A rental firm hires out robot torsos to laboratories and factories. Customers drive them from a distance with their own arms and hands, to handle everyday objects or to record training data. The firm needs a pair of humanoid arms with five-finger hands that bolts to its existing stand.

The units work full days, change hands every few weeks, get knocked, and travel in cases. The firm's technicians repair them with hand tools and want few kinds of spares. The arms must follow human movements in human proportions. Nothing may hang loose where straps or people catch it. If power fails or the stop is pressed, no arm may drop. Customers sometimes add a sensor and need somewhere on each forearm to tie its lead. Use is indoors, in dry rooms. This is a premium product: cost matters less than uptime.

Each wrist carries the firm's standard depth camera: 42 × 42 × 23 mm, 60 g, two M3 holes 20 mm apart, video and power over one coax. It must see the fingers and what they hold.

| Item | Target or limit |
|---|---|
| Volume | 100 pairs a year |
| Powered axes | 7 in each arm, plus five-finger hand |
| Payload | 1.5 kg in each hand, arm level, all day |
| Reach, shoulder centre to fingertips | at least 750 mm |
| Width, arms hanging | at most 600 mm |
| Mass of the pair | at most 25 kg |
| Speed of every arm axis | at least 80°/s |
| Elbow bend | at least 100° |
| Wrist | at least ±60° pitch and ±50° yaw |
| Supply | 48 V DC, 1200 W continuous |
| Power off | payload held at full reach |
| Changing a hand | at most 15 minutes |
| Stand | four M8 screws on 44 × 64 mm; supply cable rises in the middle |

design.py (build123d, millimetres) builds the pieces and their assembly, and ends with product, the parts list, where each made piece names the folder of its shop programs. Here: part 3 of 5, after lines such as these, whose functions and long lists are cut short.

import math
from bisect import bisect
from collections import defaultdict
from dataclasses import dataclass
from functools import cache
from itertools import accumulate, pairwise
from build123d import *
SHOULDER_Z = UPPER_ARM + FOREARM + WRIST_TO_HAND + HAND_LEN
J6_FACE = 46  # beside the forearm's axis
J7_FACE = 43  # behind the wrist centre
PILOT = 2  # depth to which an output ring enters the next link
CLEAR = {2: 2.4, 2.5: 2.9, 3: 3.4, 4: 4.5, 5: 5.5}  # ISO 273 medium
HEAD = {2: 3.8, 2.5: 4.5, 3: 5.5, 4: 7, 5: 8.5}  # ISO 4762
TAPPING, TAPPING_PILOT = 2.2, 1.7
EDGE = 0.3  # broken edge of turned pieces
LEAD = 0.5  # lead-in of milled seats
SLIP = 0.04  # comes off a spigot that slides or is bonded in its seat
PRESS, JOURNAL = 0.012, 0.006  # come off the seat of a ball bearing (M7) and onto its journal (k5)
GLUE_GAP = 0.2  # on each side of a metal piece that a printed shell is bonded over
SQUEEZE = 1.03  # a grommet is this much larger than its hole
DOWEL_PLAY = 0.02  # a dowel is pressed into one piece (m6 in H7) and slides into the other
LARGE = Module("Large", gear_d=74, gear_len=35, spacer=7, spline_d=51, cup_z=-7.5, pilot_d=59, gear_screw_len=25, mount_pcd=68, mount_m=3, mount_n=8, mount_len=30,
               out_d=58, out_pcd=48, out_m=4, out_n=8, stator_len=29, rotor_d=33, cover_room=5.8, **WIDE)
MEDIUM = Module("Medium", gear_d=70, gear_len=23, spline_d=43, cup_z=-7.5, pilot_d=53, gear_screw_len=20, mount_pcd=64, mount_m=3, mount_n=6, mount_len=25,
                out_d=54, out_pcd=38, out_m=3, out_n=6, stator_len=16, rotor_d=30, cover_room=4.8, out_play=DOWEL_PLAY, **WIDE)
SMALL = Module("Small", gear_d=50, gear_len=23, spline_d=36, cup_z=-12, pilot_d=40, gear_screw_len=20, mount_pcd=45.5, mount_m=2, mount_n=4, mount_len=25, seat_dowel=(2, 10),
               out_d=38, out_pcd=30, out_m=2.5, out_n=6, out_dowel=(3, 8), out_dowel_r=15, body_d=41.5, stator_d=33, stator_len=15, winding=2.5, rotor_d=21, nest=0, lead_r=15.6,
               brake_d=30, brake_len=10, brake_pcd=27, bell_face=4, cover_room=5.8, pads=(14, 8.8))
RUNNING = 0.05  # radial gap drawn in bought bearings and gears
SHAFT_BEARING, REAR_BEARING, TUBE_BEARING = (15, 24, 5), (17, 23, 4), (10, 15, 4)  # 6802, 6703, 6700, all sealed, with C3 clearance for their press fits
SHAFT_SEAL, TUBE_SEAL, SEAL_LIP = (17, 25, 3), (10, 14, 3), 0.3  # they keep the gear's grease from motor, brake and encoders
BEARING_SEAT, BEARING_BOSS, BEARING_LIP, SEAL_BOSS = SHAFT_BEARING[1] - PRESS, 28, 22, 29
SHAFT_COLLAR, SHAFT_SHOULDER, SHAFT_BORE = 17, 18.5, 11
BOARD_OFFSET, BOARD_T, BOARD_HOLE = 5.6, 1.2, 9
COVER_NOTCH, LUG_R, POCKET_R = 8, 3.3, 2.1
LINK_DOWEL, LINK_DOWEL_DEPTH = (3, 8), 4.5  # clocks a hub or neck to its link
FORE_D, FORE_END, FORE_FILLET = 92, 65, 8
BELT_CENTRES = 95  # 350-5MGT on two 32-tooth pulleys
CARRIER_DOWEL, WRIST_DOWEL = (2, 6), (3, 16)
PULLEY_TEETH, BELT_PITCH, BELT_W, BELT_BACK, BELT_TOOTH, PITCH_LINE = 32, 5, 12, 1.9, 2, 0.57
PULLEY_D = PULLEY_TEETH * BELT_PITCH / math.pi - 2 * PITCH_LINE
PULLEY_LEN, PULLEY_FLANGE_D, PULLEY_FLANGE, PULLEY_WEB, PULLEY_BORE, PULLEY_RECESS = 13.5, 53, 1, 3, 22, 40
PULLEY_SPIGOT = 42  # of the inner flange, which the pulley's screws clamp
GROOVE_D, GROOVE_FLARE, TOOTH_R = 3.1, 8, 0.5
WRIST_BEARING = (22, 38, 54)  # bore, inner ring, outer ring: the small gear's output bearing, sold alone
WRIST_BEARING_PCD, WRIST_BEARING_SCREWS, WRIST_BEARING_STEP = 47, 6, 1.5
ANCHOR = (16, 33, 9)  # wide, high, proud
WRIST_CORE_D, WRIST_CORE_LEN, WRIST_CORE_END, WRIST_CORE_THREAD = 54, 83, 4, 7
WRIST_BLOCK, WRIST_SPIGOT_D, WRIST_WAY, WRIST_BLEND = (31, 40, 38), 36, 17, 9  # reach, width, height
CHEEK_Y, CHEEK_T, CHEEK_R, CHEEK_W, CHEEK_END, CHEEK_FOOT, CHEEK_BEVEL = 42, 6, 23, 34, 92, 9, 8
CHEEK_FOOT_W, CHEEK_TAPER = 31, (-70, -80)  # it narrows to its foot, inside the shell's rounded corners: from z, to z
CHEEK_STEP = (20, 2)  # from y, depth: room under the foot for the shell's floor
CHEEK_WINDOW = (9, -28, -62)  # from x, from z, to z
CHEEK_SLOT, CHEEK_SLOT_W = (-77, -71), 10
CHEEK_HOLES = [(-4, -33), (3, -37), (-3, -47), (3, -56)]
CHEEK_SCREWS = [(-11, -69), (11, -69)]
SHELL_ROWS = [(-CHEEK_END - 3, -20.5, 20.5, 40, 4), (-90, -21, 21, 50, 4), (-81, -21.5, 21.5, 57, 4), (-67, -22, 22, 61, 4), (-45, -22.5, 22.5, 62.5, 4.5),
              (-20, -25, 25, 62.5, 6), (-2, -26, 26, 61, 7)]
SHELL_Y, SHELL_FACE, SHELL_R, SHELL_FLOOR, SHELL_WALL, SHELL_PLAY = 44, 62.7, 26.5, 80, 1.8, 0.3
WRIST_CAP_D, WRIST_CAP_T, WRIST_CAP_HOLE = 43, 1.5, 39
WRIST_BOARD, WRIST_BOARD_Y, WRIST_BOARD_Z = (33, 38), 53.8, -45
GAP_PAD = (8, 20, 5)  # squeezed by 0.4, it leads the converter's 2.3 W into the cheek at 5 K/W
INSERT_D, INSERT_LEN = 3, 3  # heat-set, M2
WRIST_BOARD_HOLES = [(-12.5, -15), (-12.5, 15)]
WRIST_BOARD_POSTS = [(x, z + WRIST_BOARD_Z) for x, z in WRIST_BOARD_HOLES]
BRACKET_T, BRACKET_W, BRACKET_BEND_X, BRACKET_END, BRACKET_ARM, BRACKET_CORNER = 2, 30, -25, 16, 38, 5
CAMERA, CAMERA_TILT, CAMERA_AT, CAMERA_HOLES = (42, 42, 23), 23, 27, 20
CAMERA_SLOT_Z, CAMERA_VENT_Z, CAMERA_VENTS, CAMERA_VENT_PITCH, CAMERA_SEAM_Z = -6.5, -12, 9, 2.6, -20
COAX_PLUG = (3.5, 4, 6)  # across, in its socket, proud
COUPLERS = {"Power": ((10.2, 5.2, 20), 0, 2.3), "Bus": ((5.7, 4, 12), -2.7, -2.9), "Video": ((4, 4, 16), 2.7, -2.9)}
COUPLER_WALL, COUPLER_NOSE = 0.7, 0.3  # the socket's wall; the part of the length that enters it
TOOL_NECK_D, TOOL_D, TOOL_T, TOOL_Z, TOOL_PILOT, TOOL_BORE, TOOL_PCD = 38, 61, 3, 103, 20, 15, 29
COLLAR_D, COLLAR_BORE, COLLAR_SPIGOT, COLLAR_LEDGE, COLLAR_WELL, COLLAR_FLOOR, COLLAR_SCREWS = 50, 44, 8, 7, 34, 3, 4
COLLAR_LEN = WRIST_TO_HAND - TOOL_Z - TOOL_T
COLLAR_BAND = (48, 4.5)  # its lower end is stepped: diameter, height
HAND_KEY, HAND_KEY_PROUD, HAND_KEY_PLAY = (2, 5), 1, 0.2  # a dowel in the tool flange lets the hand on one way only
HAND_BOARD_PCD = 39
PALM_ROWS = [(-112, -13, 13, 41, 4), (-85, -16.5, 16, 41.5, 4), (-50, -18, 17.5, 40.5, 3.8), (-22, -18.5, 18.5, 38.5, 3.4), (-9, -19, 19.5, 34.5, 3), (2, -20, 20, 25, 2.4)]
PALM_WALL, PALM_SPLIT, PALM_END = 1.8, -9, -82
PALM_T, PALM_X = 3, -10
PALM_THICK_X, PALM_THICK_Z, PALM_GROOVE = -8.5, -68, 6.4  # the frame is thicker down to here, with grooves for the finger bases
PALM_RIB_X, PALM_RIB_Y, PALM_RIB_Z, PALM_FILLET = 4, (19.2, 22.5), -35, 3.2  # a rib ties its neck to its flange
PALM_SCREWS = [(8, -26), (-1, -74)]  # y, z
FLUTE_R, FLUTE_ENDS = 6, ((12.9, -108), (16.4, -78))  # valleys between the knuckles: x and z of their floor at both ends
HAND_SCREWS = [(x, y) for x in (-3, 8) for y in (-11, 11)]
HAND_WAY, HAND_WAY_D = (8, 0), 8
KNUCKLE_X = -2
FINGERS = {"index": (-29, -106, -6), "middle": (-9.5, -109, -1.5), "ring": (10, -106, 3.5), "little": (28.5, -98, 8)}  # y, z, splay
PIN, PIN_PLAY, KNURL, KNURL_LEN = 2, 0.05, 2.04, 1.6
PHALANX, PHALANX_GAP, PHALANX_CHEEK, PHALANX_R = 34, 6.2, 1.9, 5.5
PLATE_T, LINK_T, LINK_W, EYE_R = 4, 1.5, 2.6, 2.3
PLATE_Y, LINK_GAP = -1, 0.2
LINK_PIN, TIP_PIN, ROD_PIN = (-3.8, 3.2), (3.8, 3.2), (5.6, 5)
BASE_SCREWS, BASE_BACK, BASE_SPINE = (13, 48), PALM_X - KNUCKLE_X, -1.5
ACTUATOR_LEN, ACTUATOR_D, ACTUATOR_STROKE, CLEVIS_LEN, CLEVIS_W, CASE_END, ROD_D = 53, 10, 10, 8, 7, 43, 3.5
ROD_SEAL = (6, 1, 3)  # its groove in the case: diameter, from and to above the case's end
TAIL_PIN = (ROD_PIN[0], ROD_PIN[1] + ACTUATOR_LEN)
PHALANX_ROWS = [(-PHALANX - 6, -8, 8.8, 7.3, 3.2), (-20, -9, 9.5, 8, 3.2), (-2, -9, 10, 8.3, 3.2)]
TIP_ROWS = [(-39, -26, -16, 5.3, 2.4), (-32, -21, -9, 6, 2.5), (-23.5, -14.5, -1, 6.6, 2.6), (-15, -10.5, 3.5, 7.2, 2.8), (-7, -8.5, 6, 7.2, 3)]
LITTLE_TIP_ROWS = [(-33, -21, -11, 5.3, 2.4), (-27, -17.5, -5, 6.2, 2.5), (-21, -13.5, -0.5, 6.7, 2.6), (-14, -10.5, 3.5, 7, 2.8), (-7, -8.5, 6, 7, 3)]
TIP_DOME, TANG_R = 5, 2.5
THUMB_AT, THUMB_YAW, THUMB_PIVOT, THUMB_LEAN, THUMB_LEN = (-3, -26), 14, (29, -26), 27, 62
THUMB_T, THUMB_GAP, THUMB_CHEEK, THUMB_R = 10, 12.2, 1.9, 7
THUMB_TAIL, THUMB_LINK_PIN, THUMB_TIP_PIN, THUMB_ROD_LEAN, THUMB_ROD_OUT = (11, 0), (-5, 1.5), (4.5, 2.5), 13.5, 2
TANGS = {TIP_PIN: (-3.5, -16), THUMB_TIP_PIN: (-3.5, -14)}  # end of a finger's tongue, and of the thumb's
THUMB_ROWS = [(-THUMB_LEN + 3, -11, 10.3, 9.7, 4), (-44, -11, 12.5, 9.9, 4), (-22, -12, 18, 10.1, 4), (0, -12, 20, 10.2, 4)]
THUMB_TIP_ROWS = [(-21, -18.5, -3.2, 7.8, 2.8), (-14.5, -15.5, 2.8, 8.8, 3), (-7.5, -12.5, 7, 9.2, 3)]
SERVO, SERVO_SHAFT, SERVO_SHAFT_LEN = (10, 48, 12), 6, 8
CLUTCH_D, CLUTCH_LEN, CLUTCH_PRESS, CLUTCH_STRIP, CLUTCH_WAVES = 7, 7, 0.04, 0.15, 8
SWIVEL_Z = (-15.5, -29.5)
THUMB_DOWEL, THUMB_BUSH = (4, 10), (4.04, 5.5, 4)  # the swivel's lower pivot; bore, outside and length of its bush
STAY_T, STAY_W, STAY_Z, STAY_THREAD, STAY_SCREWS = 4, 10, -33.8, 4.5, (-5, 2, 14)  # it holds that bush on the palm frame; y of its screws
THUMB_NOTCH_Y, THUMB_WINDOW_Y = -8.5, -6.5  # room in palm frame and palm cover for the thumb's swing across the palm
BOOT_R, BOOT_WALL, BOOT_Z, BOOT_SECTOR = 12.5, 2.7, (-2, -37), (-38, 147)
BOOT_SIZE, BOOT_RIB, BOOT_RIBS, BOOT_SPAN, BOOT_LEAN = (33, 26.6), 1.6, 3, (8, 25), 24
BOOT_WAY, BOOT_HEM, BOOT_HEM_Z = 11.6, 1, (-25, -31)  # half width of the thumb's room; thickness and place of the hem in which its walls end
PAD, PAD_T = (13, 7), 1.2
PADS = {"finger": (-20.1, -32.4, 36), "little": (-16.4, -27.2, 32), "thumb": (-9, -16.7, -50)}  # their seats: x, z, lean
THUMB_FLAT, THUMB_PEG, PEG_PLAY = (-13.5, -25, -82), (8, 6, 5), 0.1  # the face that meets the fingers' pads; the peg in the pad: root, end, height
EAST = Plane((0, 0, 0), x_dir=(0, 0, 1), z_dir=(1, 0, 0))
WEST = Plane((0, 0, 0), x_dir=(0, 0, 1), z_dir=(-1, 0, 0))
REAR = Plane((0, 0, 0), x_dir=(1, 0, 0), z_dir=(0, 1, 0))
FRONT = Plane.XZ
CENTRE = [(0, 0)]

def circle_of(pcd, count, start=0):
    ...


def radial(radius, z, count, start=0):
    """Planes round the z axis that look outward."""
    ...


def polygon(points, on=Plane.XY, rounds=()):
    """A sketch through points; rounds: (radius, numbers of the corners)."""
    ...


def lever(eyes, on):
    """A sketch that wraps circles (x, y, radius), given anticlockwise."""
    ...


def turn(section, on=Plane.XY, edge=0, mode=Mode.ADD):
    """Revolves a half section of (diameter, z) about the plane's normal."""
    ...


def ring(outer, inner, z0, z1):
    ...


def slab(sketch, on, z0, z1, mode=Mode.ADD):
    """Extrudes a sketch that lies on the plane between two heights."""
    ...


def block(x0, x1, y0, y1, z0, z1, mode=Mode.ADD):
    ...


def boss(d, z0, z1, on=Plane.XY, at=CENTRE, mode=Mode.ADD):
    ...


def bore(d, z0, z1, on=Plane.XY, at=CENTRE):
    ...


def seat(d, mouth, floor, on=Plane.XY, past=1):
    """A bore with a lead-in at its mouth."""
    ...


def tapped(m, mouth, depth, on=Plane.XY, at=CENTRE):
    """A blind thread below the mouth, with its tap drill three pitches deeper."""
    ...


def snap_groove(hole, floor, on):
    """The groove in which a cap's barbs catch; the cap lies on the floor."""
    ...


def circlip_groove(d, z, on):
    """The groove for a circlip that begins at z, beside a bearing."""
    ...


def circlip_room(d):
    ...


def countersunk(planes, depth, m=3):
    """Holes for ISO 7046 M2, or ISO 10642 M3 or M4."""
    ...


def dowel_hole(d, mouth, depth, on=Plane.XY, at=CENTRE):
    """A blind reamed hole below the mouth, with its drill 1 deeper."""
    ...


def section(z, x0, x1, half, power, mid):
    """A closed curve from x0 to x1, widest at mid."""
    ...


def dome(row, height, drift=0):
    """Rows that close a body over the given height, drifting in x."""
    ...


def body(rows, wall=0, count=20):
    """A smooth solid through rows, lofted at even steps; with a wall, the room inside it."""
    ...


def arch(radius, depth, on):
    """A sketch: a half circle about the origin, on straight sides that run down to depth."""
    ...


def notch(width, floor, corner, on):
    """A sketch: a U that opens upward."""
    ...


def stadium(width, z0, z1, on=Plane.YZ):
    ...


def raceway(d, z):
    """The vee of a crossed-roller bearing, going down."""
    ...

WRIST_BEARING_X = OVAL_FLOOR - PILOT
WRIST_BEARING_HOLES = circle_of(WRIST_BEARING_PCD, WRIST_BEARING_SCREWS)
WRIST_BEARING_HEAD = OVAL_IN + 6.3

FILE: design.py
@cache
def make_anchor():
    """Tie point for an outside lead, bonded to the forearm."""
    width, height, proud = ANCHOR
    with BuildPart() as part:
        with BuildSketch(Plane.YZ.offset(FORE_D / 2 - 2)):
            RectangleRounded(width, height, 4)
        extrude(amount=proud + 2)
        fillet(part.faces().sort_by(Axis.X)[-1].edges(), 2)
        bore(FORE_D + 0.1, -height, height)
        bore(3, -width, width, FRONT, [(FORE_D / 2 + proud / 2, z * (height / 2 - 5)) for z in (-1, 1)])
    return part.part


def pulley_section():
    """z = 0 is the face of the output ring."""
    top, t = PULLEY_LEN, PULLEY_FLANGE
    return [(PULLEY_BORE, t), (PULLEY_SPIGOT, t), (PULLEY_SPIGOT, 0), (PULLEY_D, 0), (PULLEY_D, top - t), (PULLEY_FLANGE_D, top - t), (PULLEY_FLANGE_D, top),
            (PULLEY_RECESS, top), (PULLEY_RECESS, PULLEY_WEB), (PULLEY_BORE, PULLEY_WEB)]


def pulley_flange_section():
    """The inner flange: it sits on the output ring, and centres the pulley."""
    t, pilot, spigot = PULLEY_FLANGE, SMALL.out_d + SLIP, PULLEY_SPIGOT - SLIP
    return [(PULLEY_BORE, 0), (pilot, 0), (pilot, -t), (PULLEY_FLANGE_D, -t), (PULLEY_FLANGE_D, 0), (spigot, 0), (spigot, t), (PULLEY_BORE, t)]


def pulley_holes():
    bore(CLEAR[SMALL.out_m], 0, PULLEY_WEB, at=SMALL.out_holes)
    bore(SMALL.out_dowel[0] + DOWEL_PLAY, 0, PULLEY_WEB, at=SMALL.out_pin)


@cache
def make_pulley_flange():
    with BuildPart() as part:
        turn(pulley_flange_section())
        pulley_holes()
    return part.part


def pulley_groove():
    """The sketch of one groove: a round root, flared flanks and rounded tooth tips."""
    r, tip, a = GROOVE_D / 2, PULLEY_D / 2, math.radians(GROOVE_FLARE)
    x, y = tip - BELT_TOOTH + r - r * math.sin(a), r * math.cos(a)
    flank = tip - 0.1 - TOOTH_R * (1 - math.sin(a))
    wide = y + (flank - x) * math.tan(a)
    mouth = (tip - 0.1, wide + TOOTH_R * math.cos(a))
    with BuildSketch() as sketch:
        with BuildLine():
            RadiusArc((tip - BELT_TOOTH, 0), (x, y), r)
            Line((x, y), (flank, wide))
            RadiusArc((flank, wide), mouth, -TOOTH_R)
            Polyline(mouth, (tip + 4, mouth[1]), (tip + 4, 0))
            mirror(about=Plane.XZ)
        make_face()
    return sketch.sketch


@cache
def make_pulley():
    groove = pulley_groove()
    with BuildPart() as part:
        turn(pulley_section(), edge=EDGE)
        with BuildSketch():
            with PolarLocations(0, PULLEY_TEETH):
                add(groove)
        extrude(amount=PULLEY_LEN - PULLEY_FLANGE, mode=Mode.SUBTRACT)
        pulley_holes()
    return part.part


@cache
def make_belt():
    # It pulls 170 N with the payload, 235 N at rated and 590 N at peak torque; set to 320 N a run, neither run goes slack.
    # The trough's wall stands 1.4 from its back, less than a tooth's height, so it cannot jump. Teeth are drawn on the free runs only
    x = J6_FACE + (PULLEY_LEN - PULLEY_FLANGE - BELT_W) / 2
    with BuildPart() as part:
        slab(stadium(PULLEY_D + 2 * BELT_BACK, 0, BELT_CENTRES), Plane.YZ, x, x + BELT_W)
        slab(stadium(PULLEY_D + 0.02, 0, BELT_CENTRES), Plane.YZ, x, x + BELT_W, Mode.SUBTRACT)
        boss(3, x, x + BELT_W, Plane.YZ, [(y * (PULLEY_D / 2 - 0.1), k * BELT_PITCH) for y in (-1, 1) for k in range(3, BELT_CENTRES // BELT_PITCH - 2)])
    return part.part

@cache
def make_wrist_bearing_ring(outer):
    """Crossed-roller bearing with mounting holes; z = 0 lies on the forearm."""
    hole, race, big = WRIST_BEARING
    width = J6_FACE - WRIST_BEARING_X
    with BuildPart() as part:
        if outer:
            d = race + 2 * RUNNING
            turn([(big, 0), (big, width - WRIST_BEARING_STEP), (d, width - WRIST_BEARING_STEP), *raceway(d, 3), (d, 0)], edge=EDGE)
            bore(CLEAR[2.5], 0, width, at=WRIST_BEARING_HOLES)
            bore(HEAD[2.5] + 0.5, WRIST_BEARING_HEAD - WRIST_BEARING_X, width, at=WRIST_BEARING_HOLES)
        else:
            turn([(hole, width), (race, width), *raceway(race, 3), (race, 0), (hole, 0)], edge=EDGE)
            bore(CLEAR[SMALL.out_m], 0, width, at=SMALL.out_holes)
            bore(WRIST_DOWEL[0] + DOWEL_PLAY, 0, width, at=SMALL.out_pin)
    return part.part


# ================================================================ wrist, about its centre
J7_SHELF = J7_FACE + SMALL.seat_z
WRIST_GROOVE_X, WRIST_GROOVE_D, WRIST_GROOVE_END = 16.5, 16, -32  # cable way beside the module
WRIST_SEAMS, WRIST_SEAM = (-26, 26), (1, 0.5)  # y; wide, deep
WRIST_STUB_D, WRIST_STUB = SHAFT_BEARING[0] + JOURNAL, CHEEK_Y + CHEEK_T + circlip_room(SHAFT_BEARING[0])


def wrist_waist():
    """The barrel with the block that reaches to the bearing."""
    reach, _, height = WRIST_BLOCK
    with BuildSketch(REAR) as sketch:
        Circle(WRIST_CORE_D / 2)
        Rectangle(reach, height, align=(Align.MIN, Align.CENTER))
        fillet([v for v in sketch.vertices() if 0 < v.X < reach - 1], WRIST_BLEND)
    return sketch.sketch


@cache
def make_wrist_core():
    reach, width, height = WRIST_BLOCK
    half = WRIST_CORE_LEN / 2
    with BuildPart() as part:
        boss(WRIST_CORE_D, -half, half, REAR)
        slab(wrist_waist(), REAR, -width / 2, width / 2)
        boss(WRIST_SPIGOT_D, reach, WRIST_BEARING_X, EAST)
        boss(WRIST_BEARING[0] - SLIP, WRIST_BEARING_X, WRIST_BEARING_X + PILOT, EAST)
        boss(SHAFT_COLLAR + 0.5, half, J7_FACE, FRONT)
        turn([(0, J7_FACE), (WRIST_STUB_D, J7_FACE), (WRIST_STUB_D, WRIST_STUB - LEAD), (WRIST_STUB_D - 2 * LEAD, WRIST_STUB), (0, WRIST_STUB)], FRONT)
        circlip_groove(SHAFT_BEARING[0], CHEEK_Y + CHEEK_T, FRONT)
        for y in WRIST_SEAMS:
            turn(ring(WRIST_CORE_D + 1, WRIST_CORE_D - 2 * WRIST_SEAM[1], y - WRIST_SEAM[0] / 2, y + WRIST_SEAM[0] / 2), REAR, mode=Mode.SUBTRACT)
        seat(SMALL.gear_d, half, J7_SHELF, REAR)
        bore(SMALL.body_d + 0.4, J7_SHELF, WRIST_CORE_END - half, REAR)
        tapped(SMALL.mount_m, J7_SHELF, WRIST_CORE_THREAD, REAR, SMALL.mount_holes)
        bore(WRIST_WAY, 15, WRIST_BEARING_X + PILOT, EAST)
        bore(WRIST_GROOVE_D, J7_SHELF, WRIST_GROOVE_END, REAR, [(WRIST_GROOVE_X, 0)])
        bore(SMALL.seat_dowel[0] + DOWEL_PLAY, J7_SHELF, J7_SHELF - LINK_DOWEL_DEPTH, REAR, SMALL.seat_pin)
        dowel_hole(WRIST_DOWEL[0], WRIST_BEARING_X, LINK_DOWEL_DEPTH, Plane.YZ, SMALL.out_pin)
        tapped(SMALL.out_m, WRIST_BEARING_X, 6, Plane.YZ, SMALL.out_holes)
    return part.part


TOOL_HOLES = circle_of(TOOL_PCD, 4, 45)


def cheek_outline(play=0):
    wide, narrow = CHEEK_W / 2 + play, CHEEK_FOOT_W / 2 + play
    flank = [(narrow, -CHEEK_END - play), (narrow, CHEEK_TAPER[1]), (wide, CHEEK_TAPER[0]), (wide, 0)]
    with BuildSketch(FRONT) as sketch:
        Circle(CHEEK_R + play)
        Polygon(*flank, *((-x, z) for x, z in flank[::-1]), align=None)
        fillet([v for v in sketch.vertices() if -CHEEK_R < v.Y < -1], 12)
    return sketch.sketch


@cache
def make_wrist_cheek():
    """The rear cheek with its foot; the front one is the same, turned round."""
    x, z0, z1 = CHEEK_WINDOW
    out, foot = CHEEK_Y + CHEEK_T, CHEEK_FOOT - CHEEK_END
    with BuildPart() as part:
        slab(cheek_outline(), FRONT, -out, -CHEEK_Y)
        block(-CHEEK_FOOT_W / 2, CHEEK_FOOT_W / 2, 0.1, CHEEK_Y, -CHEEK_END, foot)
        chamfer(part.edges().filter_by(Axis.X).sort_by_distance((0, out, -CHEEK_END))[0], CHEEK_BEVEL)
        block(-CHEEK_W, CHEEK_W, CHEEK_STEP[0], out, -CHEEK_END, CHEEK_STEP[1] - CHEEK_END, Mode.SUBTRACT)
        seat(SMALL.out_d + SLIP, -CHEEK_Y, -J7_FACE, FRONT)
        bore(SMALL.out_dowel[0] + DOWEL_PLAY, CHEEK_Y, out, REAR, SMALL.out_pin)
        seat(BEARING_SEAT, out, CHEEK_Y, REAR)
        bore(CLEAR[SMALL.out_m], CHEEK_Y, out, REAR, SMALL.out_holes)
        slab(polygon([(x, z0), (x, z1), (30, z1), (30, z0)], FRONT, [(POCKET_R, (0, 1))]), FRONT, -out, -CHEEK_Y, Mode.SUBTRACT)
        slab(stadium(CHEEK_SLOT_W, *CHEEK_SLOT, FRONT), FRONT, -out, -CHEEK_Y, Mode.SUBTRACT)
        bore(CLEAR[2], -out, -CHEEK_Y, FRONT, CHEEK_HOLES + CHEEK_SCREWS)
        bore(TOOL_PILOT, -CHEEK_END, foot)
        bore(3, -CHEEK_END, foot, at=TOOL_HOLES[:2])
    return part.part


def cheek_room():
    back, corner = CHEEK_Y + CHEEK_T, CHEEK_BEVEL - SHELL_PLAY
    with BuildPart() as part:
        slab(cheek_outline(SHELL_PLAY), FRONT, -back, 0)
        chamfer(part.edges().filter_by(Axis.X).sort_by_distance((0, back, -CHEEK_END))[0], corner)
        block(-CHEEK_W, CHEEK_W, CHEEK_STEP[0] + SHELL_PLAY, back, -CHEEK_END - 1, CHEEK_STEP[1] - CHEEK_END - SHELL_PLAY, Mode.SUBTRACT)
    return part.part


def shell_room():
    """The hollow behind the cheek, with the posts for the screws left standing."""
    back = CHEEK_Y + CHEEK_T
    with BuildPart() as part:
        add(body(SHELL_ROWS[1:], SHELL_WALL, 12))
        block(-30, 30, back - 1, 70, -84, -SHELL_R + 2, Mode.INTERSECT)
        turn([(0, back - 1), (2 * (SHELL_R - SHELL_WALL), back - 1), (2 * (SHELL_R - SHELL_WALL), SHELL_Y + 10), (2 * (SHELL_R - SHELL_WALL) - 3, SHELL_FACE - 4.5), (0, SHELL_FACE - 4.5)], REAR)
        block(-8, 8, back - 1, SHELL_FACE - 5, -SHELL_R, -15)
        bore(6, 1 - back, -70, FRONT, CHEEK_SCREWS)
        bore(INSERT_D + 4, -WRIST_BOARD_Y, -70, FRONT, WRIST_BOARD_POSTS)
    return part.part


@cache
def make_wrist_shell():
    (width, height), back = WRIST_BOARD, CHEEK_Y + CHEEK_T
    with BuildPart() as part:
        add(body(SHELL_ROWS))
        block(-30, 30, 0.2, 70, -CHEEK_END + 0.1, 10, Mode.INTERSECT)
        slab(notch(2 * SHELL_Y, SHELL_FLOOR, 18, Plane.YZ), Plane.YZ, -40, 40, Mode.SUBTRACT)
        turn([(0, SHELL_Y + 0.2), (2 * SHELL_R, SHELL_Y + 0.2), (2 * SHELL_R, SHELL_Y + 10), (2 * SHELL_R - 2.5, SHELL_FACE - 3.5), (WRIST_CAP_D + 2, SHELL_FACE), (0, SHELL_FACE)], REAR)
        add(cheek_room(), mode=Mode.SUBTRACT)
        add(shell_room(), mode=Mode.SUBTRACT)
        bore(WRIST_CAP_HOLE, back - 1, 70, REAR)
        bore(WRIST_CAP_D, SHELL_FACE - WRIST_CAP_T, 70, REAR)
        snap_groove(WRIST_CAP_HOLE, SHELL_FACE - WRIST_CAP_T, REAR)
        block(-width / 2 - 0.4, width / 2 + 0.4, back - 1, WRIST_BOARD_Y, WRIST_BOARD_Z - height / 2 - 0.5, -15, Mode.SUBTRACT)
        bore(TAPPING_PILOT, -back + 1, -back - 7.5, FRONT, CHEEK_SCREWS)
        bore(INSERT_D, 1 - WRIST_BOARD_Y, -WRIST_BOARD_Y - INSERT_LEN - 0.8, FRONT, WRIST_BOARD_POSTS)
    return part.part


@cache
def make_wrist_grommet():
    with BuildPart() as part:
        slab(stadium(CHEEK_SLOT_W * SQUEEZE, *CHEEK_SLOT, FRONT), FRONT, -CHEEK_Y - CHEEK_T, -CHEEK_Y)
        slab(stadium(CHEEK_SLOT_W + 1.6, *CHEEK_SLOT, FRONT), FRONT, -CHEEK_Y, 1 - CHEEK_Y)
        slab(stadium(CHEEK_SLOT_W - 1.6, *CHEEK_SLOT, FRONT), FRONT, -CHEEK_Y - CHEEK_T, 1 - CHEEK_Y, Mode.SUBTRACT)
    return part.part


@cache
def make_wrist_board():
    with BuildPart() as part:
        with BuildSketch():
            Rectangle(*WRIST_BOARD)
            with Locations(*WRIST_BOARD_HOLES):
                Circle(CLEAR[2] / 2, mode=Mode.SUBTRACT)
        extrude(amount=BOARD_T)
    return part.part


@cache
def make_gap_pad():
    with BuildPart() as part:
        Box(*GAP_PAD, align=(Align.CENTER, Align.CENTER, Align.MIN))
    return part.part


SERVICE_SOCKET_X = 12.8


@cache
def make_service_socket():
    """White 14-way box header, which looks through the cheek's window."""
    with BuildPart() as part:
        block(-3.3, 3.3, -14.5, 14.5, 0, WRIST_BOARD_Y - BOARD_T - CHEEK_Y)
    return part.part


# The bracket's arm: z = 0 is its underside, and x runs toward the bend.
BRACKET_ARM_AT = Pos(BRACKET_BEND_X, 0, BRACKET_T + BRACKET_T) * Rot(0, CAMERA_TILT, 0) * Pos(0, 0, -2 * BRACKET_T)
CAMERA_SCREWS = [(-CAMERA_AT, y * CAMERA_HOLES / 2) for y in (-1, 1)]


@cache
def make_camera_bracket():
    t, half = BRACKET_T, BRACKET_W / 2
    with BuildPart() as part:
        block(BRACKET_BEND_X, BRACKET_END, -half, half, 0, t)
        revolve(part.faces().sort_by(Axis.X)[0], Axis((BRACKET_BEND_X, 0, 2 * t), (0, 1, 0)), CAMERA_TILT)
        slab(polygon([(0, half), (-BRACKET_ARM, half), (-BRACKET_ARM, -half), (0, -half)], Plane(BRACKET_ARM_AT), [(BRACKET_CORNER, (1, 2))]), Plane(BRACKET_ARM_AT), 0, t)
        bore(TOOL_PILOT + 0.3, 0, t)
        bore(CLEAR[3], 0, t, at=TOOL_HOLES)
        bore(CLEAR[3], 0, t, Plane(BRACKET_ARM_AT), CAMERA_SCREWS)
    return part.part


def coax_section(play=0):
    """The coax plug with its snap ring."""
    d, length = COAX_PLUG[0] + play, sum(COAX_PLUG[1:])
    return [(0, 0), (d - 0.9, 0), (d - 0.9, 0.4), (d - 0.3, 0.9), (d - 0.9, 1.4), (d - 0.9, 2), (d, 2), (d, length), (0, length)]


@cache
def make_coax_plug():
    with BuildPart() as part:
        turn(coax_section())
    return part.part


@cache
def make_camera():
    """z = 0 is its back."""
    length, width, depth = CAMERA
    with BuildPart() as part:
        with BuildSketch():
            RectangleRounded(length, width, 5)
        extrude(amount=-depth)
        chamfer(part.edges().filter_by(Plane.XY), 0.6)
        with BuildSketch(Plane.XY.offset(-depth)):
            RectangleRounded(length - 4, width - 4, 3)
        extrude(amount=0.4, mode=Mode.SUBTRACT)
        bore(8, -depth, 1.5 - depth, at=[(0, -9), (0, 9)])
        bore(3, 0, -5, at=[(0, y) for _, y in CAMERA_SCREWS])
        for y in (-1, 1):
            block(-9, 9, y * width / 2, y * (width / 2 - 2), CAMERA_SLOT_Z + 1, CAMERA_SLOT_Z - 1, Mode.SUBTRACT)
            bore(1.4, y * width / 2, y * (width / 2 - 1.5), FRONT, [((k - CAMERA_VENTS // 2) * CAMERA_VENT_PITCH, CAMERA_VENT_Z) for k in range(CAMERA_VENTS)])
        with BuildSketch(Plane.XY.offset(CAMERA_SEAM_Z)):
            Rectangle(length + 1, width + 1)
            RectangleRounded(length - 0.8, width - 0.8, 4.6, mode=Mode.SUBTRACT)
        extrude(amount=0.4, mode=Mode.SUBTRACT)
        turn(coax_section(0.04), REAR.shift_origin((0, 0, CAMERA_SLOT_Z)).offset(width / 2 - COAX_PLUG[1]), mode=Mode.SUBTRACT)  # MMCX socket
    return part.part


def coupler_outline(kind, wall=0):
    """Round for the coax; on the others two round corners are the key."""
    width, thickness = (size - 2 * wall for size in COUPLERS[kind][0][:2])
    with BuildSketch() as sketch:
        if kind == "Video":
            Circle(width / 2)
        else:
            Rectangle(width, thickness)
            fillet(sketch.vertices().group_by(Axis.X)[-1], 0.4 * thickness)
    return sketch.sketch


@cache
def make_loom_plug(kind):
    """z = 0 is the socket's mouth."""
    length = COUPLERS[kind][0][2]
    with BuildPart() as part:
        slab(coupler_outline(kind), Plane.XY, -length / 2, 0)
        slab(coupler_outline(kind, COUPLER_WALL), Plane.XY, 0, COUPLER_NOSE * length)
    return part.part


@cache
def make_loom_socket(kind):
    with BuildPart() as part:
        slab(coupler_outline(kind), Plane.XY, 0, COUPLERS[kind][0][2] / 2)
        add(make_loom_plug(kind), mode=Mode.SUBTRACT)
    return part.part


TOOL_NECK = TOOL_Z - CHEEK_END - BRACKET_T
TOOL_HEAD_Z = -TOOL_T
TOOL_PLANES = radial(COLLAR_BORE / 2, -TOOL_T - COLLAR_SPIGOT / 2, COLLAR_SCREWS, 45)
KEY_PLANE = radial(COLLAR_BORE / 2, -TOOL_T - COLLAR_SPIGOT / 2, 1, 180)[0]


def tool_flange_section():
    """z = 0 is the top of the wide flange."""
    end = -TOOL_T - COLLAR_SPIGOT
    return [(TOOL_BORE, TOOL_NECK + BRACKET_T + PILOT), (TOOL_PILOT - SLIP, TOOL_NECK + BRACKET_T + PILOT), (TOOL_PILOT - SLIP, TOOL_NECK), (TOOL_NECK_D, TOOL_NECK), (TOOL_NECK_D, 0), (TOOL_D, 0), (TOOL_D, -TOOL_T),
            (COLLAR_BORE - SLIP, -TOOL_T), (COLLAR_BORE - SLIP, end), (TOOL_PCD + 7, end), (TOOL_PCD + 7, TOOL_HEAD_Z + 1), (TOOL_BORE, TOOL_HEAD_Z + 1)]


@cache
def make_tool_flange():
    with BuildPart() as part:
        turn(tool_flange_section(), edge=EDGE)
        bore(CLEAR[3], TOOL_NECK, -TOOL_T, at=TOOL_HOLES)
        bore(3, 1, -5, TOOL_PLANES)
        bore(HAND_KEY[0], 1, -5, KEY_PLANE)
    return part.part


# ================================================================ hand, about the foot of its collar
def collar_section():
    band, height = COLLAR_BAND
    return [(0, 0), (band, 0), (band, height), (COLLAR_D, height), (COLLAR_D, COLLAR_LEN), (COLLAR_BORE, COLLAR_LEN), (COLLAR_BORE, COLLAR_LEDGE), (COLLAR_WELL, COLLAR_LEDGE), (COLLAR_WELL, COLLAR_FLOOR), (0, COLLAR_FLOOR)]


COLLAR_PLANES = radial(COLLAR_D / 2, COLLAR_LEN - COLLAR_SPIGOT / 2, COLLAR_SCREWS, 45)
HAND_BOARD_HOLES = circle_of(HAND_BOARD_PCD, 2, 90)


KEYWAY_Z = COLLAR_LEN - COLLAR_SPIGOT / 2 - HAND_KEY[0] / 2 - 0.5


def keyway():
    r = (HAND_KEY[0] + HAND_KEY_PLAY) / 2
    return lever([(-COLLAR_BORE / 2 - HAND_KEY_PROUD, 0, r), (2 - COLLAR_BORE / 2, 0, r)], Plane.XY)


@cache
def make_collar():
    with BuildPart() as part:
        turn(collar_section(), edge=LEAD)
        bore(CLEAR[3], 0, COLLAR_FLOOR, at=HAND_SCREWS)
        bore(HAND_WAY_D, 0, COLLAR_FLOOR, at=[HAND_WAY])
        bore(2, 0, COLLAR_LEDGE, at=HAND_BOARD_HOLES)
        countersunk(COLLAR_PLANES, 4)
        slab(keyway(), Plane.XY, KEYWAY_Z, COLLAR_LEN, Mode.SUBTRACT)
    return part.part


@cache
def make_palm_grommet():
    d, hole = HAND_WAY_D * SQUEEZE, HAND_WAY_D - 2.6
    with BuildPart() as part:
        turn([(hole, -PALM_T), (d - 1, -PALM_T), (d - 1, 0), (d, 0), (d, COLLAR_FLOOR), (d + 1.6, COLLAR_FLOOR), (d + 1.6, COLLAR_FLOOR + 1), (hole, COLLAR_FLOOR + 1)])
    return part.part


@cache
def make_hand_board():
    with BuildPart() as part:
        with BuildSketch():
            Circle(COLLAR_BORE / 2 - 0.2)
            with Locations(*HAND_BOARD_HOLES):
                Circle(1.1, mode=Mode.SUBTRACT)
            with Locations(HAND_WAY):
                Circle(HAND_WAY_D / 2, mode=Mode.SUBTRACT)
        extrude(amount=BOARD_T)
    return part.part


def knuckle(finger, side):
    """Where a finger's first joint lies in the hand; side is 1 for the left hand and -1 for the right."""
    y, z, splay = FINGERS[finger]
    return Pos(KNUCKLE_X, side * y, z) * Rot(side * splay, 0, 0) * Pos(0, -PLATE_Y, 0)


def base_screws(side):
    return [(p.Y, p.Z) for finger in FINGERS for z in BASE_SCREWS for p in [(knuckle(finger, side) * Pos(0, PLATE_Y, z)).position]]


def stay_screws(side):
    return [(side * y, STAY_Z + STAY_T / 2) for y in STAY_SCREWS]


PALM_TOP, PALM_FLANGE_X = (-15, 18), (-7, 13)
PALM_OUTLINE = [(PALM_TOP[1], 0), (THUMB_NOTCH_Y, 0), (THUMB_NOTCH_Y, -36), (-28, -50), (-29, -80), (-32, -86), (-32, -96.5), (-3, -99.5), (15, -96.5), (21, -89), (31, -88), (29, -80), (27, -44),
                (PALM_RIB_Y[1], PALM_RIB_Z - 2), (PALM_RIB_Y[1], -PALM_T - 0.5)]


def handed(part, side):
    return part if side > 0 else mirror(part, Plane.XZ)


def palm_outline():
    return polygon(PALM_OUTLINE, Plane.YZ, [(5.5, (2, 4, 9, 13))])


def palm_thick():
    """The sketch of the frame's thick part; the little finger's groove is open to the edge."""
    grooves = [lever([(*tuple((knuckle(finger, 1) * Pos(0, PLATE_Y, z)).position)[1:], PALM_GROOVE / 2) for z in (0, TAIL_PIN[1] + 1)], Plane.XY) for finger in FINGERS]
    outline, end = Plane.YZ.to_local_coords(palm_outline()), (knuckle("little", 1) * Pos(0, PLATE_Y, TAIL_PIN[1] + 1)).position
    with BuildSketch(Plane.YZ) as sketch:
        add(outline)
        Rectangle(100, -PALM_THICK_Z, align=(Align.CENTER, Align.MAX), mode=Mode.INTERSECT)
        add(grooves, mode=Mode.SUBTRACT)
        with Locations(Pos(end.Y, end.Z) * Rot(0, 0, FINGERS["little"][2]) * Pos(0, PALM_GROOVE / 2)):
            Rectangle(2 * PALM_GROOVE, -PALM_THICK_Z, align=(Align.MIN, Align.MAX), mode=Mode.SUBTRACT)
    return sketch.sketch.faces().sort_by(SortBy.AREA)[-1]


def palm_flange(rib=False):
    """The sketch of the flange under the collar; with the rib, as wide as the neck."""
    (inner, outer), top = PALM_RIB_Y, [PALM_OUTLINE[-1], PALM_OUTLINE[0]]
    if rib:
        return polygon([(THUMB_NOTCH_Y, 0), (THUMB_NOTCH_Y, -PALM_T), (inner, -PALM_T), (inner, PALM_RIB_Z), (outer, PALM_RIB_Z), *top], Plane.YZ, [(PALM_FILLET, [2])])
    return polygon([(PALM_TOP[0], 0), (PALM_TOP[0], -PALM_T), (PALM_TOP[1], -PALM_T), (PALM_TOP[1], 0)], Plane.YZ)


@cache
def make_palm_frame(side):
    with BuildPart() as part:
        slab(palm_outline(), Plane.YZ, PALM_X - PALM_T, PALM_X)
        slab(palm_thick(), Plane.YZ, PALM_X, PALM_THICK_X)
        slab(palm_flange(True), Plane.YZ, PALM_THICK_X, PALM_RIB_X)
        slab(palm_flange(), Plane.YZ, *PALM_FLANGE_X)
        bore(CLEAR[2], PALM_X - PALM_T, PALM_THICK_X, Plane.YZ, base_screws(1) + stay_screws(1) + PALM_SCREWS)
        bore(CLEAR[3], 0, -PALM_T, at=HAND_SCREWS[:2])
        bore(3, 0, -PALM_T, at=HAND_SCREWS[2:])
        bore(HAND_WAY_D - 1, 0, -PALM_T, at=[HAND_WAY])
    return handed(part.part, side)


@cache
def palm_shell():
    with BuildPart() as part:
        add(body(PALM_ROWS))
        add(body([(PALM_ROWS[0][0] - 2, *PALM_ROWS[0][1:]), *PALM_ROWS[1:-1], (PALM_ROWS[-1][0] + 1, *PALM_ROWS[-1][1:])], PALM_WALL), mode=Mode.SUBTRACT)
        block(-30, 30, -50, 50, -0.1, 10, Mode.SUBTRACT)
        block(-30, THUMB_AT[0] + BOOT_R + 0.5, -50, THUMB_AT[1] + BOOT_R, 10, BOOT_Z[1] - 1, Mode.SUBTRACT)
    return part.part


@cache
def make_hand_back(side):
    edge = [(-50, -120), (-50, -103), *((y, z - 1) for y, z, _ in FINGERS.values()), (50, -92), (50, -120)]
    with BuildPart() as part:
        add(palm_shell())
        block(-30, PALM_SPLIT, -50, 50, -120, 10, Mode.SUBTRACT)
        slab(polygon(edge, Plane.YZ), Plane.YZ, -30, 30, Mode.SUBTRACT)
        slab(polygon([(-12, PALM_END), (-7, PALM_END), (-4, -115), (-12, -115)], FRONT), FRONT, -50, 50, Mode.SUBTRACT)
        low, high = (Vector(x + FLUTE_R, 0, z) for x, z in FLUTE_ENDS)
        bore(2 * FLUTE_R, -5, (high - low).length, Plane(low, x_dir=(0, 1, 0), z_dir=high - low), [((a[0] + b[0]) / 2, 0) for a, b in pairwise(FINGERS.values())])
        boss(5, PALM_X, 15.8, Plane.YZ, PALM_SCREWS[1:])
        boss(5, PALM_THICK_X, 17.5, Plane.YZ, PALM_SCREWS[:1])
        bore(TAPPING_PILOT, PALM_X, PALM_X + 10.5, Plane.YZ, PALM_SCREWS)
    return handed(part.part, side)


PALM_HEAD_X = PALM_X - PALM_T - 1.6


@cache
def make_palm_cover(side):
    with BuildPart() as part:
        add(palm_shell())
        block(-30, PALM_SPLIT - 0.2, -50, 50, PALM_END, 10, Mode.INTERSECT)
        slab(polygon([(-50, 5), (THUMB_WINDOW_Y, 5), (THUMB_WINDOW_Y, BOOT_Z[1] - 1), (-50, BOOT_Z[1] - 1)], Plane.YZ, [(5, [2])]), Plane.YZ, -30, 0, Mode.SUBTRACT)
        boss(8, PALM_X - PALM_T, -16.3, Plane.YZ, PALM_SCREWS[1:])
        boss(8, PALM_X - PALM_T, -17.5, Plane.YZ, PALM_SCREWS[:1])
        bore(CLEAR[2], PALM_X, -25, Plane.YZ, PALM_SCREWS)
        bore(4.8, PALM_HEAD_X, -25, Plane.YZ, PALM_SCREWS)
        bore(1.6, -12, -25, Plane.YZ, [(y, z) for y in range(-18, 20, 6) for z in range(-66, -41, 6)])  # grip pattern
    return handed(part.part, side)


def flat(point, y=0):
    return point[0], y, point[1]


def pin_holes(d, points):
    bore(d, -10, 10, FRONT, points)


def plate(sketch, thickness, y=PLATE_Y):
    slab(sketch, FRONT, -y - thickness / 2, -y + thickness / 2)


def base_outline():
    x, z = TAIL_PIN
    return polygon([(BASE_BACK, 2), (-3, -3.2), (3, -3.2), (3, 3), (BASE_SPINE, 8), (BASE_SPINE, z - 2.8), (x + 2.6, z - 2.8), (x + 2.6, z + 2.8), (BASE_BACK, z + 2.8)], FRONT, [(2, range(9))])


@cache
def make_finger_base():
    with BuildPart() as part:
        plate(base_outline(), PLATE_T)
        pin_holes(PIN + PIN_PLAY, CENTRE)
        pin_holes(PIN, [LINK_PIN, TAIL_PIN])
        bore(2, BASE_BACK - 1, BASE_SPINE + 1, Plane.YZ, [(PLATE_Y, z) for z in BASE_SCREWS])
    return part.part


def phalanx_outline():
    return lever([(0, 0, PHALANX_R), (0, -PHALANX, PHALANX_R), (*ROD_PIN, 2.5)], FRONT)


def channel(gap, back, web, length):
    """Mills the room between a bone's cheeks, and leaves a web on its palm side."""
    block(web - back, 20, -gap / 2, gap / 2, 20, -80, Mode.SUBTRACT)
    block(-20, 20, -gap / 2, gap / 2, 20, -length[0], Mode.SUBTRACT)
    block(-20, 20, -gap / 2, gap / 2, -length[1], -80, Mode.SUBTRACT)


PHALANX_WEB, THUMB_WEB, WEB_T = (11, 24), (14, 48), 1.4


@cache
def make_phalanx():
    with BuildPart() as part:
        plate(phalanx_outline(), PHALANX_GAP + 2 * PHALANX_CHEEK, 0)
        channel(PHALANX_GAP, PHALANX_R, WEB_T, PHALANX_WEB)
        pin_holes(PIN, [(0, 0), (0, -PHALANX), ROD_PIN])
    return part.part


@cache
def make_phalanx_cover():
    half, end = PHALANX_GAP / 2 + PHALANX_CHEEK + GLUE_GAP, -PHALANX
    with BuildPart() as part:
        add(body(PHALANX_ROWS, count=6))
        slab(polygon([(-PHALANX_R, 0), (-PHALANX_R, end + 6), (2, end + 2), (6.5, end - 7), (-20, end - 7), (-20, 0)], FRONT), FRONT, -10, 10, Mode.SUBTRACT)
        slab(polygon([(8.1, 4.8), (PHALANX_R, end - 0.4), (PHALANX_R, end - 10), (-10, end - 10), (-10, 4.8)], FRONT), FRONT, -half, half, Mode.SUBTRACT)
        block(0, 7.6, -PHALANX_GAP / 2, PHALANX_GAP / 2, 0, end - 10, Mode.SUBTRACT)
    return part.part


def link_len(base_pin, tip_pin, bone):
    return math.hypot(tip_pin[0] - base_pin[0], tip_pin[1] - bone - base_pin[1])


FINGER_LINK, THUMB_LINK = link_len(LINK_PIN, TIP_PIN, PHALANX), link_len(THUMB_LINK_PIN, THUMB_TIP_PIN, THUMB_LEN)


def link_outline(length):
    with BuildSketch(FRONT) as sketch:
        Rectangle(LINK_W, length, align=(Align.CENTER, Align.MAX))
        with Locations((0, 0), (0, -length)):
            Circle(EYE_R - 0.2)
    return sketch.sketch


@cache
def make_link(length):
    with BuildPart() as part:
        plate(link_outline(length), LINK_T, 0)
        pin_holes(PIN + PIN_PLAY, [(0, 0), (0, -length)])
    return part.part


def tongue_outline(pin, play=0):
    return lever([(0, 0, 3.4 + play), (*TANGS[pin], TANG_R + play), (*pin, EYE_R + play)], FRONT)


@cache
def make_tongue(pin, thickness):
    with BuildPart() as part:
        plate(tongue_outline(pin), thickness)
        pin_holes(PIN + PIN_PLAY, CENTRE)
        pin_holes(PIN, [pin])
    return part.part


def pad_plane(x, z, lean):
    a = math.radians(lean)
    return Plane((x, 0, z), x_dir=(math.sin(a), 0, math.cos(a)), z_dir=(-math.cos(a), 0, math.sin(a)))


@cache
def tip_body(kind):
    rows = {"finger": TIP_ROWS, "little": LITTLE_TIP_ROWS, "thumb": THUMB_TIP_ROWS}[kind]
    return body(rows + dome(rows[0], -TIP_DOME, -2.5), count=16)


def beyond_seat(play=0):
    """Half section of all that lies beyond the thumb pad's seat and its peg."""
    root, end, height = THUMB_PEG
    return [(0, height + play), (end + play, height + play), (root + play, 0), (40, 0), (40, 20), (0, 20)]


@cache
def make_tip(kind):
    pin, thickness = (THUMB_TIP_PIN, THUMB_T) if kind == "thumb" else (TIP_PIN, PLATE_T)
    with BuildPart() as part:
        add(tip_body(kind))
        slab(tongue_outline(pin, 0.05), FRONT, -PLATE_Y - thickness / 2 - GLUE_GAP, -PLATE_Y + thickness / 2 + GLUE_GAP, Mode.SUBTRACT)
        if kind == "thumb":
            turn(beyond_seat(), pad_plane(*PADS[kind]), mode=Mode.SUBTRACT)
        else:
            with BuildSketch(pad_plane(*PADS[kind])):
                SlotOverall(PAD[0] + 0.3, PAD[1] + 0.3)
            extrude(amount=3, mode=Mode.SUBTRACT)
    return part.part


@cache
def make_thumb_pad():
    """The thumb's whole end is rubber; z = 0 is its seat. In a pinch of up to 25 mm its flat lies within 12 degrees of the index finger's pad."""
    seated = pad_plane(*PADS["thumb"]).location.inverse()
    with BuildPart() as part:
        add(tip_body("thumb").moved(seated))
        turn(beyond_seat(PEG_PLAY), mode=Mode.INTERSECT)
        bore(30, 0, TIP_DOME, Plane(seated * pad_plane(*THUMB_FLAT).location))
    return part.part


@cache
def make_pad():
    with BuildPart() as part:
        with BuildSketch():
            SlotOverall(*PAD)
        extrude(amount=PAD_T)
    return part.part

@cache
def make_actuator_case():
    """Its tail pin is the origin, and its rod points down."""
    with BuildPart() as part:
        turn(ring(ACTUATOR_D, 0, -CASE_END, -CLEVIS_LEN), edge=EDGE)
        plate(arch(2.5, CLEVIS_LEN + 1, FRONT), CLEVIS_W, 0)
        block(-5, 5, -PLATE_T / 2 - 0.1, PLATE_T / 2 + 0.1, 5, -CLEVIS_LEN, Mode.SUBTRACT)
        pin_holes(PIN + PIN_PLAY, CENTRE)
        bore(ROD_D + 2 * RUNNING, -CASE_END, -CASE_END + 4)
        bore(ROD_SEAL[0], ROD_SEAL[1] - CASE_END, ROD_SEAL[2] - CASE_END)
        bore(ROD_D + 2.5 + 2 * RUNNING, -CASE_END + 4, -CASE_END + 7 + ACTUATOR_STROKE)
    return part.part


@cache
def make_rod_seal():
    """In the case's frame; it is drawn into the rod, on which it presses."""
    d, low, high = ROD_SEAL
    with BuildPart() as part:
        turn(ring(d, ROD_D - SEAL_LIP, low - CASE_END, high - CASE_END))
    return part.part


@cache
def make_actuator_rod():
    """As drawn in, in the case's frame, with its nut at the top."""
    nut = -CASE_END + 4 + ACTUATOR_STROKE
    with BuildPart() as part:
        boss(ROD_D, -ACTUATOR_LEN + 1.4, nut)
        boss(ROD_D + 2.5, nut, nut + 3)
        boss(2 * EYE_R, -PLATE_T / 2, PLATE_T / 2, FRONT, [(0, -ACTUATOR_LEN)])
        pin_holes(PIN + PIN_PLAY, [(0, -ACTUATOR_LEN)])
    return part.part


# The thumb's long bone in the swivel's frame, whose x points outward.
THUMB_BONE_AT = Pos(*flat(THUMB_PIVOT, -PLATE_Y)) * Rot(0, -THUMB_LEAN, 0)
THUMB_REACH = ACTUATOR_LEN + THUMB_ROD_OUT
THUMB_ROD_PIN = (THUMB_TAIL[0] - THUMB_REACH * math.sin(math.radians(THUMB_ROD_LEAN)), THUMB_TAIL[1] - THUMB_REACH * math.cos(math.radians(THUMB_ROD_LEAN)))
SWIVEL_LINK_PIN, SWIVEL_TAIL = [(p.X, p.Z) for point in (THUMB_LINK_PIN, THUMB_TAIL) for p in [(THUMB_BONE_AT * Pos(*flat(point))).position]]


def swivel_outline():
    (top, low), (x, z) = SWIVEL_Z, THUMB_PIVOT
    return polygon([(-5, top), (-5, low), (x + 3.4, low), (x + 3.4, z + 3.4), (15, z + 3.4), (8, top)], FRONT, [(3.2, (2, 3, 4))])


def swivel_tail():
    return lever([(*THUMB_PIVOT, 3), (*SWIVEL_TAIL, 2.5)], FRONT)


@cache
def make_swivel():
    with BuildPart() as part:
        plate(swivel_outline(), THUMB_T, 0)
        plate(swivel_tail(), PLATE_T, 0)
        pin_holes(PIN + PIN_PLAY, [THUMB_PIVOT])
        pin_holes(PIN, [SWIVEL_LINK_PIN, SWIVEL_TAIL])
        bore(THUMB_DOWEL[0], *SWIVEL_Z)
        dowel_hole(CLUTCH_D, SWIVEL_Z[0], CLUTCH_LEN + EDGE)
    return part.part


@cache
def make_thumb_stay():
    """About the thumb's axis and its own middle plane. With the servo it bears the swivel on a span of 22 mm."""
    half, back, start, end = STAY_W / 2, PALM_THICK_X - THUMB_AT[0], THUMB_NOTCH_Y - THUMB_AT[1], PALM_TOP[1] - THUMB_AT[1]
    with BuildPart() as part:
        slab(polygon([(half, 0), (half, start + 6), (0, end), (back, end), (back, start), (-half, start - 1), (-half, 0)]), Plane.XY, -STAY_T / 2, STAY_T / 2)
        boss(STAY_W, -STAY_T / 2, STAY_T / 2)
        bore(THUMB_BUSH[1], -STAY_T, STAY_T)
        tapped(2, -back, STAY_THREAD, WEST, [(0, y - THUMB_AT[1]) for y in STAY_SCREWS])
    return part.part


@cache
def make_servo():
    """Worm-gear servo; its shaft is the z axis, and it hangs under the palm frame."""
    width, length, height = SERVO
    with BuildPart() as part:
        slab(lever([(0, 0, width / 2), (0, length - width, width / 2)], Plane.XY), Plane.XY, -PALM_T - height, -PALM_T)
        chamfer(part.faces().sort_by(Axis.Z)[-1].edges(), 1)
        bore(SERVO_SHAFT + 2 * RUNNING, -PALM_T - height, -PALM_T)
        bore(SERVO_SHAFT + 2.5, -PALM_T - 8, -PALM_T - 4)
        bore(3, -PALM_T, -PALM_T - 5, at=[(0, y - THUMB_AT[1]) for _, y in HAND_SCREWS[:2]])
    return part.part


@cache
def make_servo_shaft():
    """It runs right through the case, so that an anvil on its far end takes the 400 N that press the swivel on."""
    with BuildPart() as part:
        turn(ring(SERVO_SHAFT, 0, SWIVEL_Z[0] - SERVO_SHAFT_LEN, -PALM_T - 0.2), edge=LEAD)
        boss(SERVO_SHAFT + 2.3, -PALM_T - 7.9, -PALM_T - 4.1)
    return part.part


@cache
def make_tolerance_ring():
    """A split ring of corrugated spring strip."""
    inner, outer, pitch = (SERVO_SHAFT - CLUTCH_PRESS) / 2, (CLUTCH_D + CLUTCH_PRESS) / 2, 360 / CLUTCH_WAVES
    with BuildPart() as part:
        with BuildSketch():
            Circle(outer)
            Circle(inner, mode=Mode.SUBTRACT)
            with PolarLocations(outer - CLUTCH_STRIP - 0.9, CLUTCH_WAVES, pitch / 2):
                Circle(0.9, mode=Mode.SUBTRACT)
            with PolarLocations(inner + CLUTCH_STRIP + 0.9, CLUTCH_WAVES):
                Circle(0.9, mode=Mode.SUBTRACT)
            Rectangle(outer, 0.3, align=(Align.MIN, Align.CENTER), mode=Mode.SUBTRACT)
        extrude(amount=CLUTCH_LEN)
    return part.part


@cache
def make_thumb_bone():
    with BuildPart() as part:
        plate(stadium(2 * THUMB_R, -THUMB_LEN, 0, FRONT), THUMB_GAP + 2 * THUMB_CHEEK, 0)
        channel(THUMB_GAP, THUMB_R, WEB_T, THUMB_WEB)
        pin_holes(PIN, [(0, 0), (0, -THUMB_LEN), THUMB_ROD_PIN])
    return part.part


@cache
def make_thumb_cover():
    half, top, end = THUMB_GAP / 2 + THUMB_CHEEK + GLUE_GAP, THUMB_R + GLUE_GAP, -THUMB_LEN
    with BuildPart() as part:
        add(body(THUMB_ROWS + dome(THUMB_ROWS[-1], 15), count=16))
        slab(polygon([(-THUMB_R, 20), (-THUMB_R, end + 1), (-2, end - 5), (-20, end - 5), (-20, 20)], FRONT), FRONT, -12, 12, Mode.SUBTRACT)
        slab(polygon([(-10, top), (THUMB_R, top), (THUMB_R, end - 10), (-10, end - 10)], FRONT, [(THUMB_R, [1])]), FRONT, -half, half, Mode.SUBTRACT)
        slab(polygon([(-10, top), (0, top), (-10, 1)], FRONT), FRONT, -12, 12, Mode.SUBTRACT)  # the thin corner under the boot is left open
        slab(polygon([(-10, 11), (2, 9), (11, 7.6), (15.2, 2), (15.2, -10), (7.8, -42), (7.8, end - 10), (-10, end - 10)], FRONT), FRONT, -6.3, 6.3, Mode.SUBTRACT)
    return part.part


@cache
def make_thumb_boot(side):
    """Ribbed hood over the swivel, with the round shield that closes the palm's window."""
    (height, width), (start, end), steps = BOOT_SIZE, BOOT_SPAN, 2 * BOOT_RIBS
    ribs = []
    for k in range(steps + 1):
        dip = BOOT_RIB * (1 - k % 2)
        across = Pos(start + (end - start) * k / steps, 0, sum(BOOT_Z) / 2) * Rot(0, 90 + BOOT_LEAN * k / steps, 0)
        ribs.append(section(0, dip - height / 2, height / 2 - dip, width / 2 - dip / 4, 3, 0).moved(across))
    mouth = [(end - EDGE + (z - sum(BOOT_Z) / 2) * math.tan(math.radians(BOOT_LEAN)), z) for z in BOOT_HEM_Z]
    hem = polygon(mouth + [(BOOT_R, z) for z in BOOT_HEM_Z[::-1]], FRONT)
    with BuildPart() as part:
        add(Solid.make_loft(ribs))
        revolve(polygon([(d / 2, z) for d, z in ring(2 * BOOT_R, 2 * (BOOT_R - BOOT_WALL), *BOOT_Z)], FRONT.rotated((0, 0, BOOT_SECTOR[0]))), Axis.Z, BOOT_SECTOR[1] - BOOT_SECTOR[0])
        slab(hem, FRONT, -BOOT_WAY - BOOT_HEM, BOOT_WAY + BOOT_HEM)
        slab(polygon([(BOOT_WAY, -50), (BOOT_WAY, -8), (-BOOT_WAY, -8), (-BOOT_WAY, -50)], Plane.YZ, [(9.5, (1, 2))]), Plane.YZ, BOOT_R + 1.5, 45, Mode.SUBTRACT)
        block(BOOT_R + 1.5, 45, -width, width, BOOT_HEM_Z[1], -50, Mode.SUBTRACT)
        block(0, 20, -THUMB_T / 2 - GLUE_GAP, THUMB_T / 2 + GLUE_GAP, SWIVEL_Z[0] + 0.05, SWIVEL_Z[1] - 0.05, Mode.SUBTRACT)
        block(0, 20, -1.5, 1.5, SWIVEL_Z[1], STAY_Z - 1.8, Mode.SUBTRACT)  # way for the actuator's lead
        relief = [(0, 0), (0, BOOT_Z[1]), (BOOT_R, BOOT_Z[1]), (BOOT_R, BOOT_HEM_Z[1]), (start + 1.8, BOOT_HEM_Z[1]), (start + 1.8, 0)]
        slab(polygon(relief, FRONT), FRONT, 7.8, width, Mode.SUBTRACT)  # passes the servo as the thumb swings across the palm
    return handed(part.part, side)


# ================================================================ where each copy sits, what holds it, and the order of work
PLACES, BODIES = defaultdict(list), defaultdict(list, beam=[])
JOINS, JOINTS, LOOPS, COUPLES, DRIVES, TOOLS, CABLES = [], [], [], [], [], [], []
X, Y, Z, FLIP = Vector(1, 0, 0), Vector(0, 1, 0), Vector(0, 0, 1), Rot(180, 0, 0)
BEAM_AT = Pos(0, 0, SHOULDER_Z)
SIDES = {"left": 1, "right": -1}


def point(at, p=(0, 0, 0)):
    return [round(v, 3) for v in (at * Pos(*p)).position]


def way(at, v):
    return [round(c, 5) for c in (at * Pos(*v)).position - at.position]


def fit(piece, at, link):
    PLACES[piece].append(at)
    BODIES[link].append(f"{piece}-{len(PLACES[piece])}")
    return BODIES[link][-1]


def put(copies, at=None, side=Z, travel=100):
    copies = [copies] if isinstance(copies, str) else list(copies)
    return {"put": copies, "from": way(at, side), "travel": travel} if at else {"put": copies}


def group(name, steps, at, side=Z, travel=100):
    return [{"group": name, "steps": steps}, put("@" + name, at, side, travel)]


def screws(piece, at, points, z, link, travel=45):
    """Screws that point down the z axis of at, with their heads bearing at z."""
    return put([fit(piece, at * Pos(x, y, z), link) for x, y in points], at, Z, travel)


def ring_screws(piece, at, planes, link, travel=14):
    return [put(fit(piece, at * p.location, link), at * p.location, Z, travel) for p in planes]


def dowels(size, at, points, z, link, holder):
    """Dowels that are pressed down the z axis of at, until their ends are at z; m6 in H7, drawn at their nominal size"""
    step = screws(f"Dowel {size[0]}x{size[1]}", at, points, z, link)
    join("press", holder, *step["put"])
    return step


def fixed_by(how, piece, at, link, holder, side=Z, travel=15):
    join(how, holder, name := fit(piece, at, link))
    return put(name, at, side, travel)


def along(step, at, *moves):
    """The same step by several straight moves, from its place outward."""
    return {"put": step["put"], "path": [way(at, move) for move in moves]}


def bearing(number, at, inner_link, outer_link):
    return fit(f"Bearing {number} inner", at, inner_link), fit(f"Bearing {number} outer", at, outer_link)


def join(how, a, *others):
    JOINS.extend([a, b, how] for b in others)


def hinge(name, on, moves, at, axis, reach=None, p=(0, 0, 0), **more):
    JOINTS.append({"name": name, "type": "hinge", "on": on, "moves": moves, "at": point(at, p), "axis": way(at, axis), **({"range": reach} if reach else {}), **more})


# Each figure is the lesser of the motor's torque at 70% through the gear, and the gear's own rated or repeated peak torque.
# The large motor's air gap, 33 across and 21 long, bears 14 kPa while the shoulder holds the payload far out (35 N m).
RATINGS = {LARGE: dict(rated=43, peak=107, speed=120, brake=True), MEDIUM: dict(rated=16, peak=37, speed=96, brake=True), SMALL: dict(rated=6, peak=15, speed=120, brake=True)}
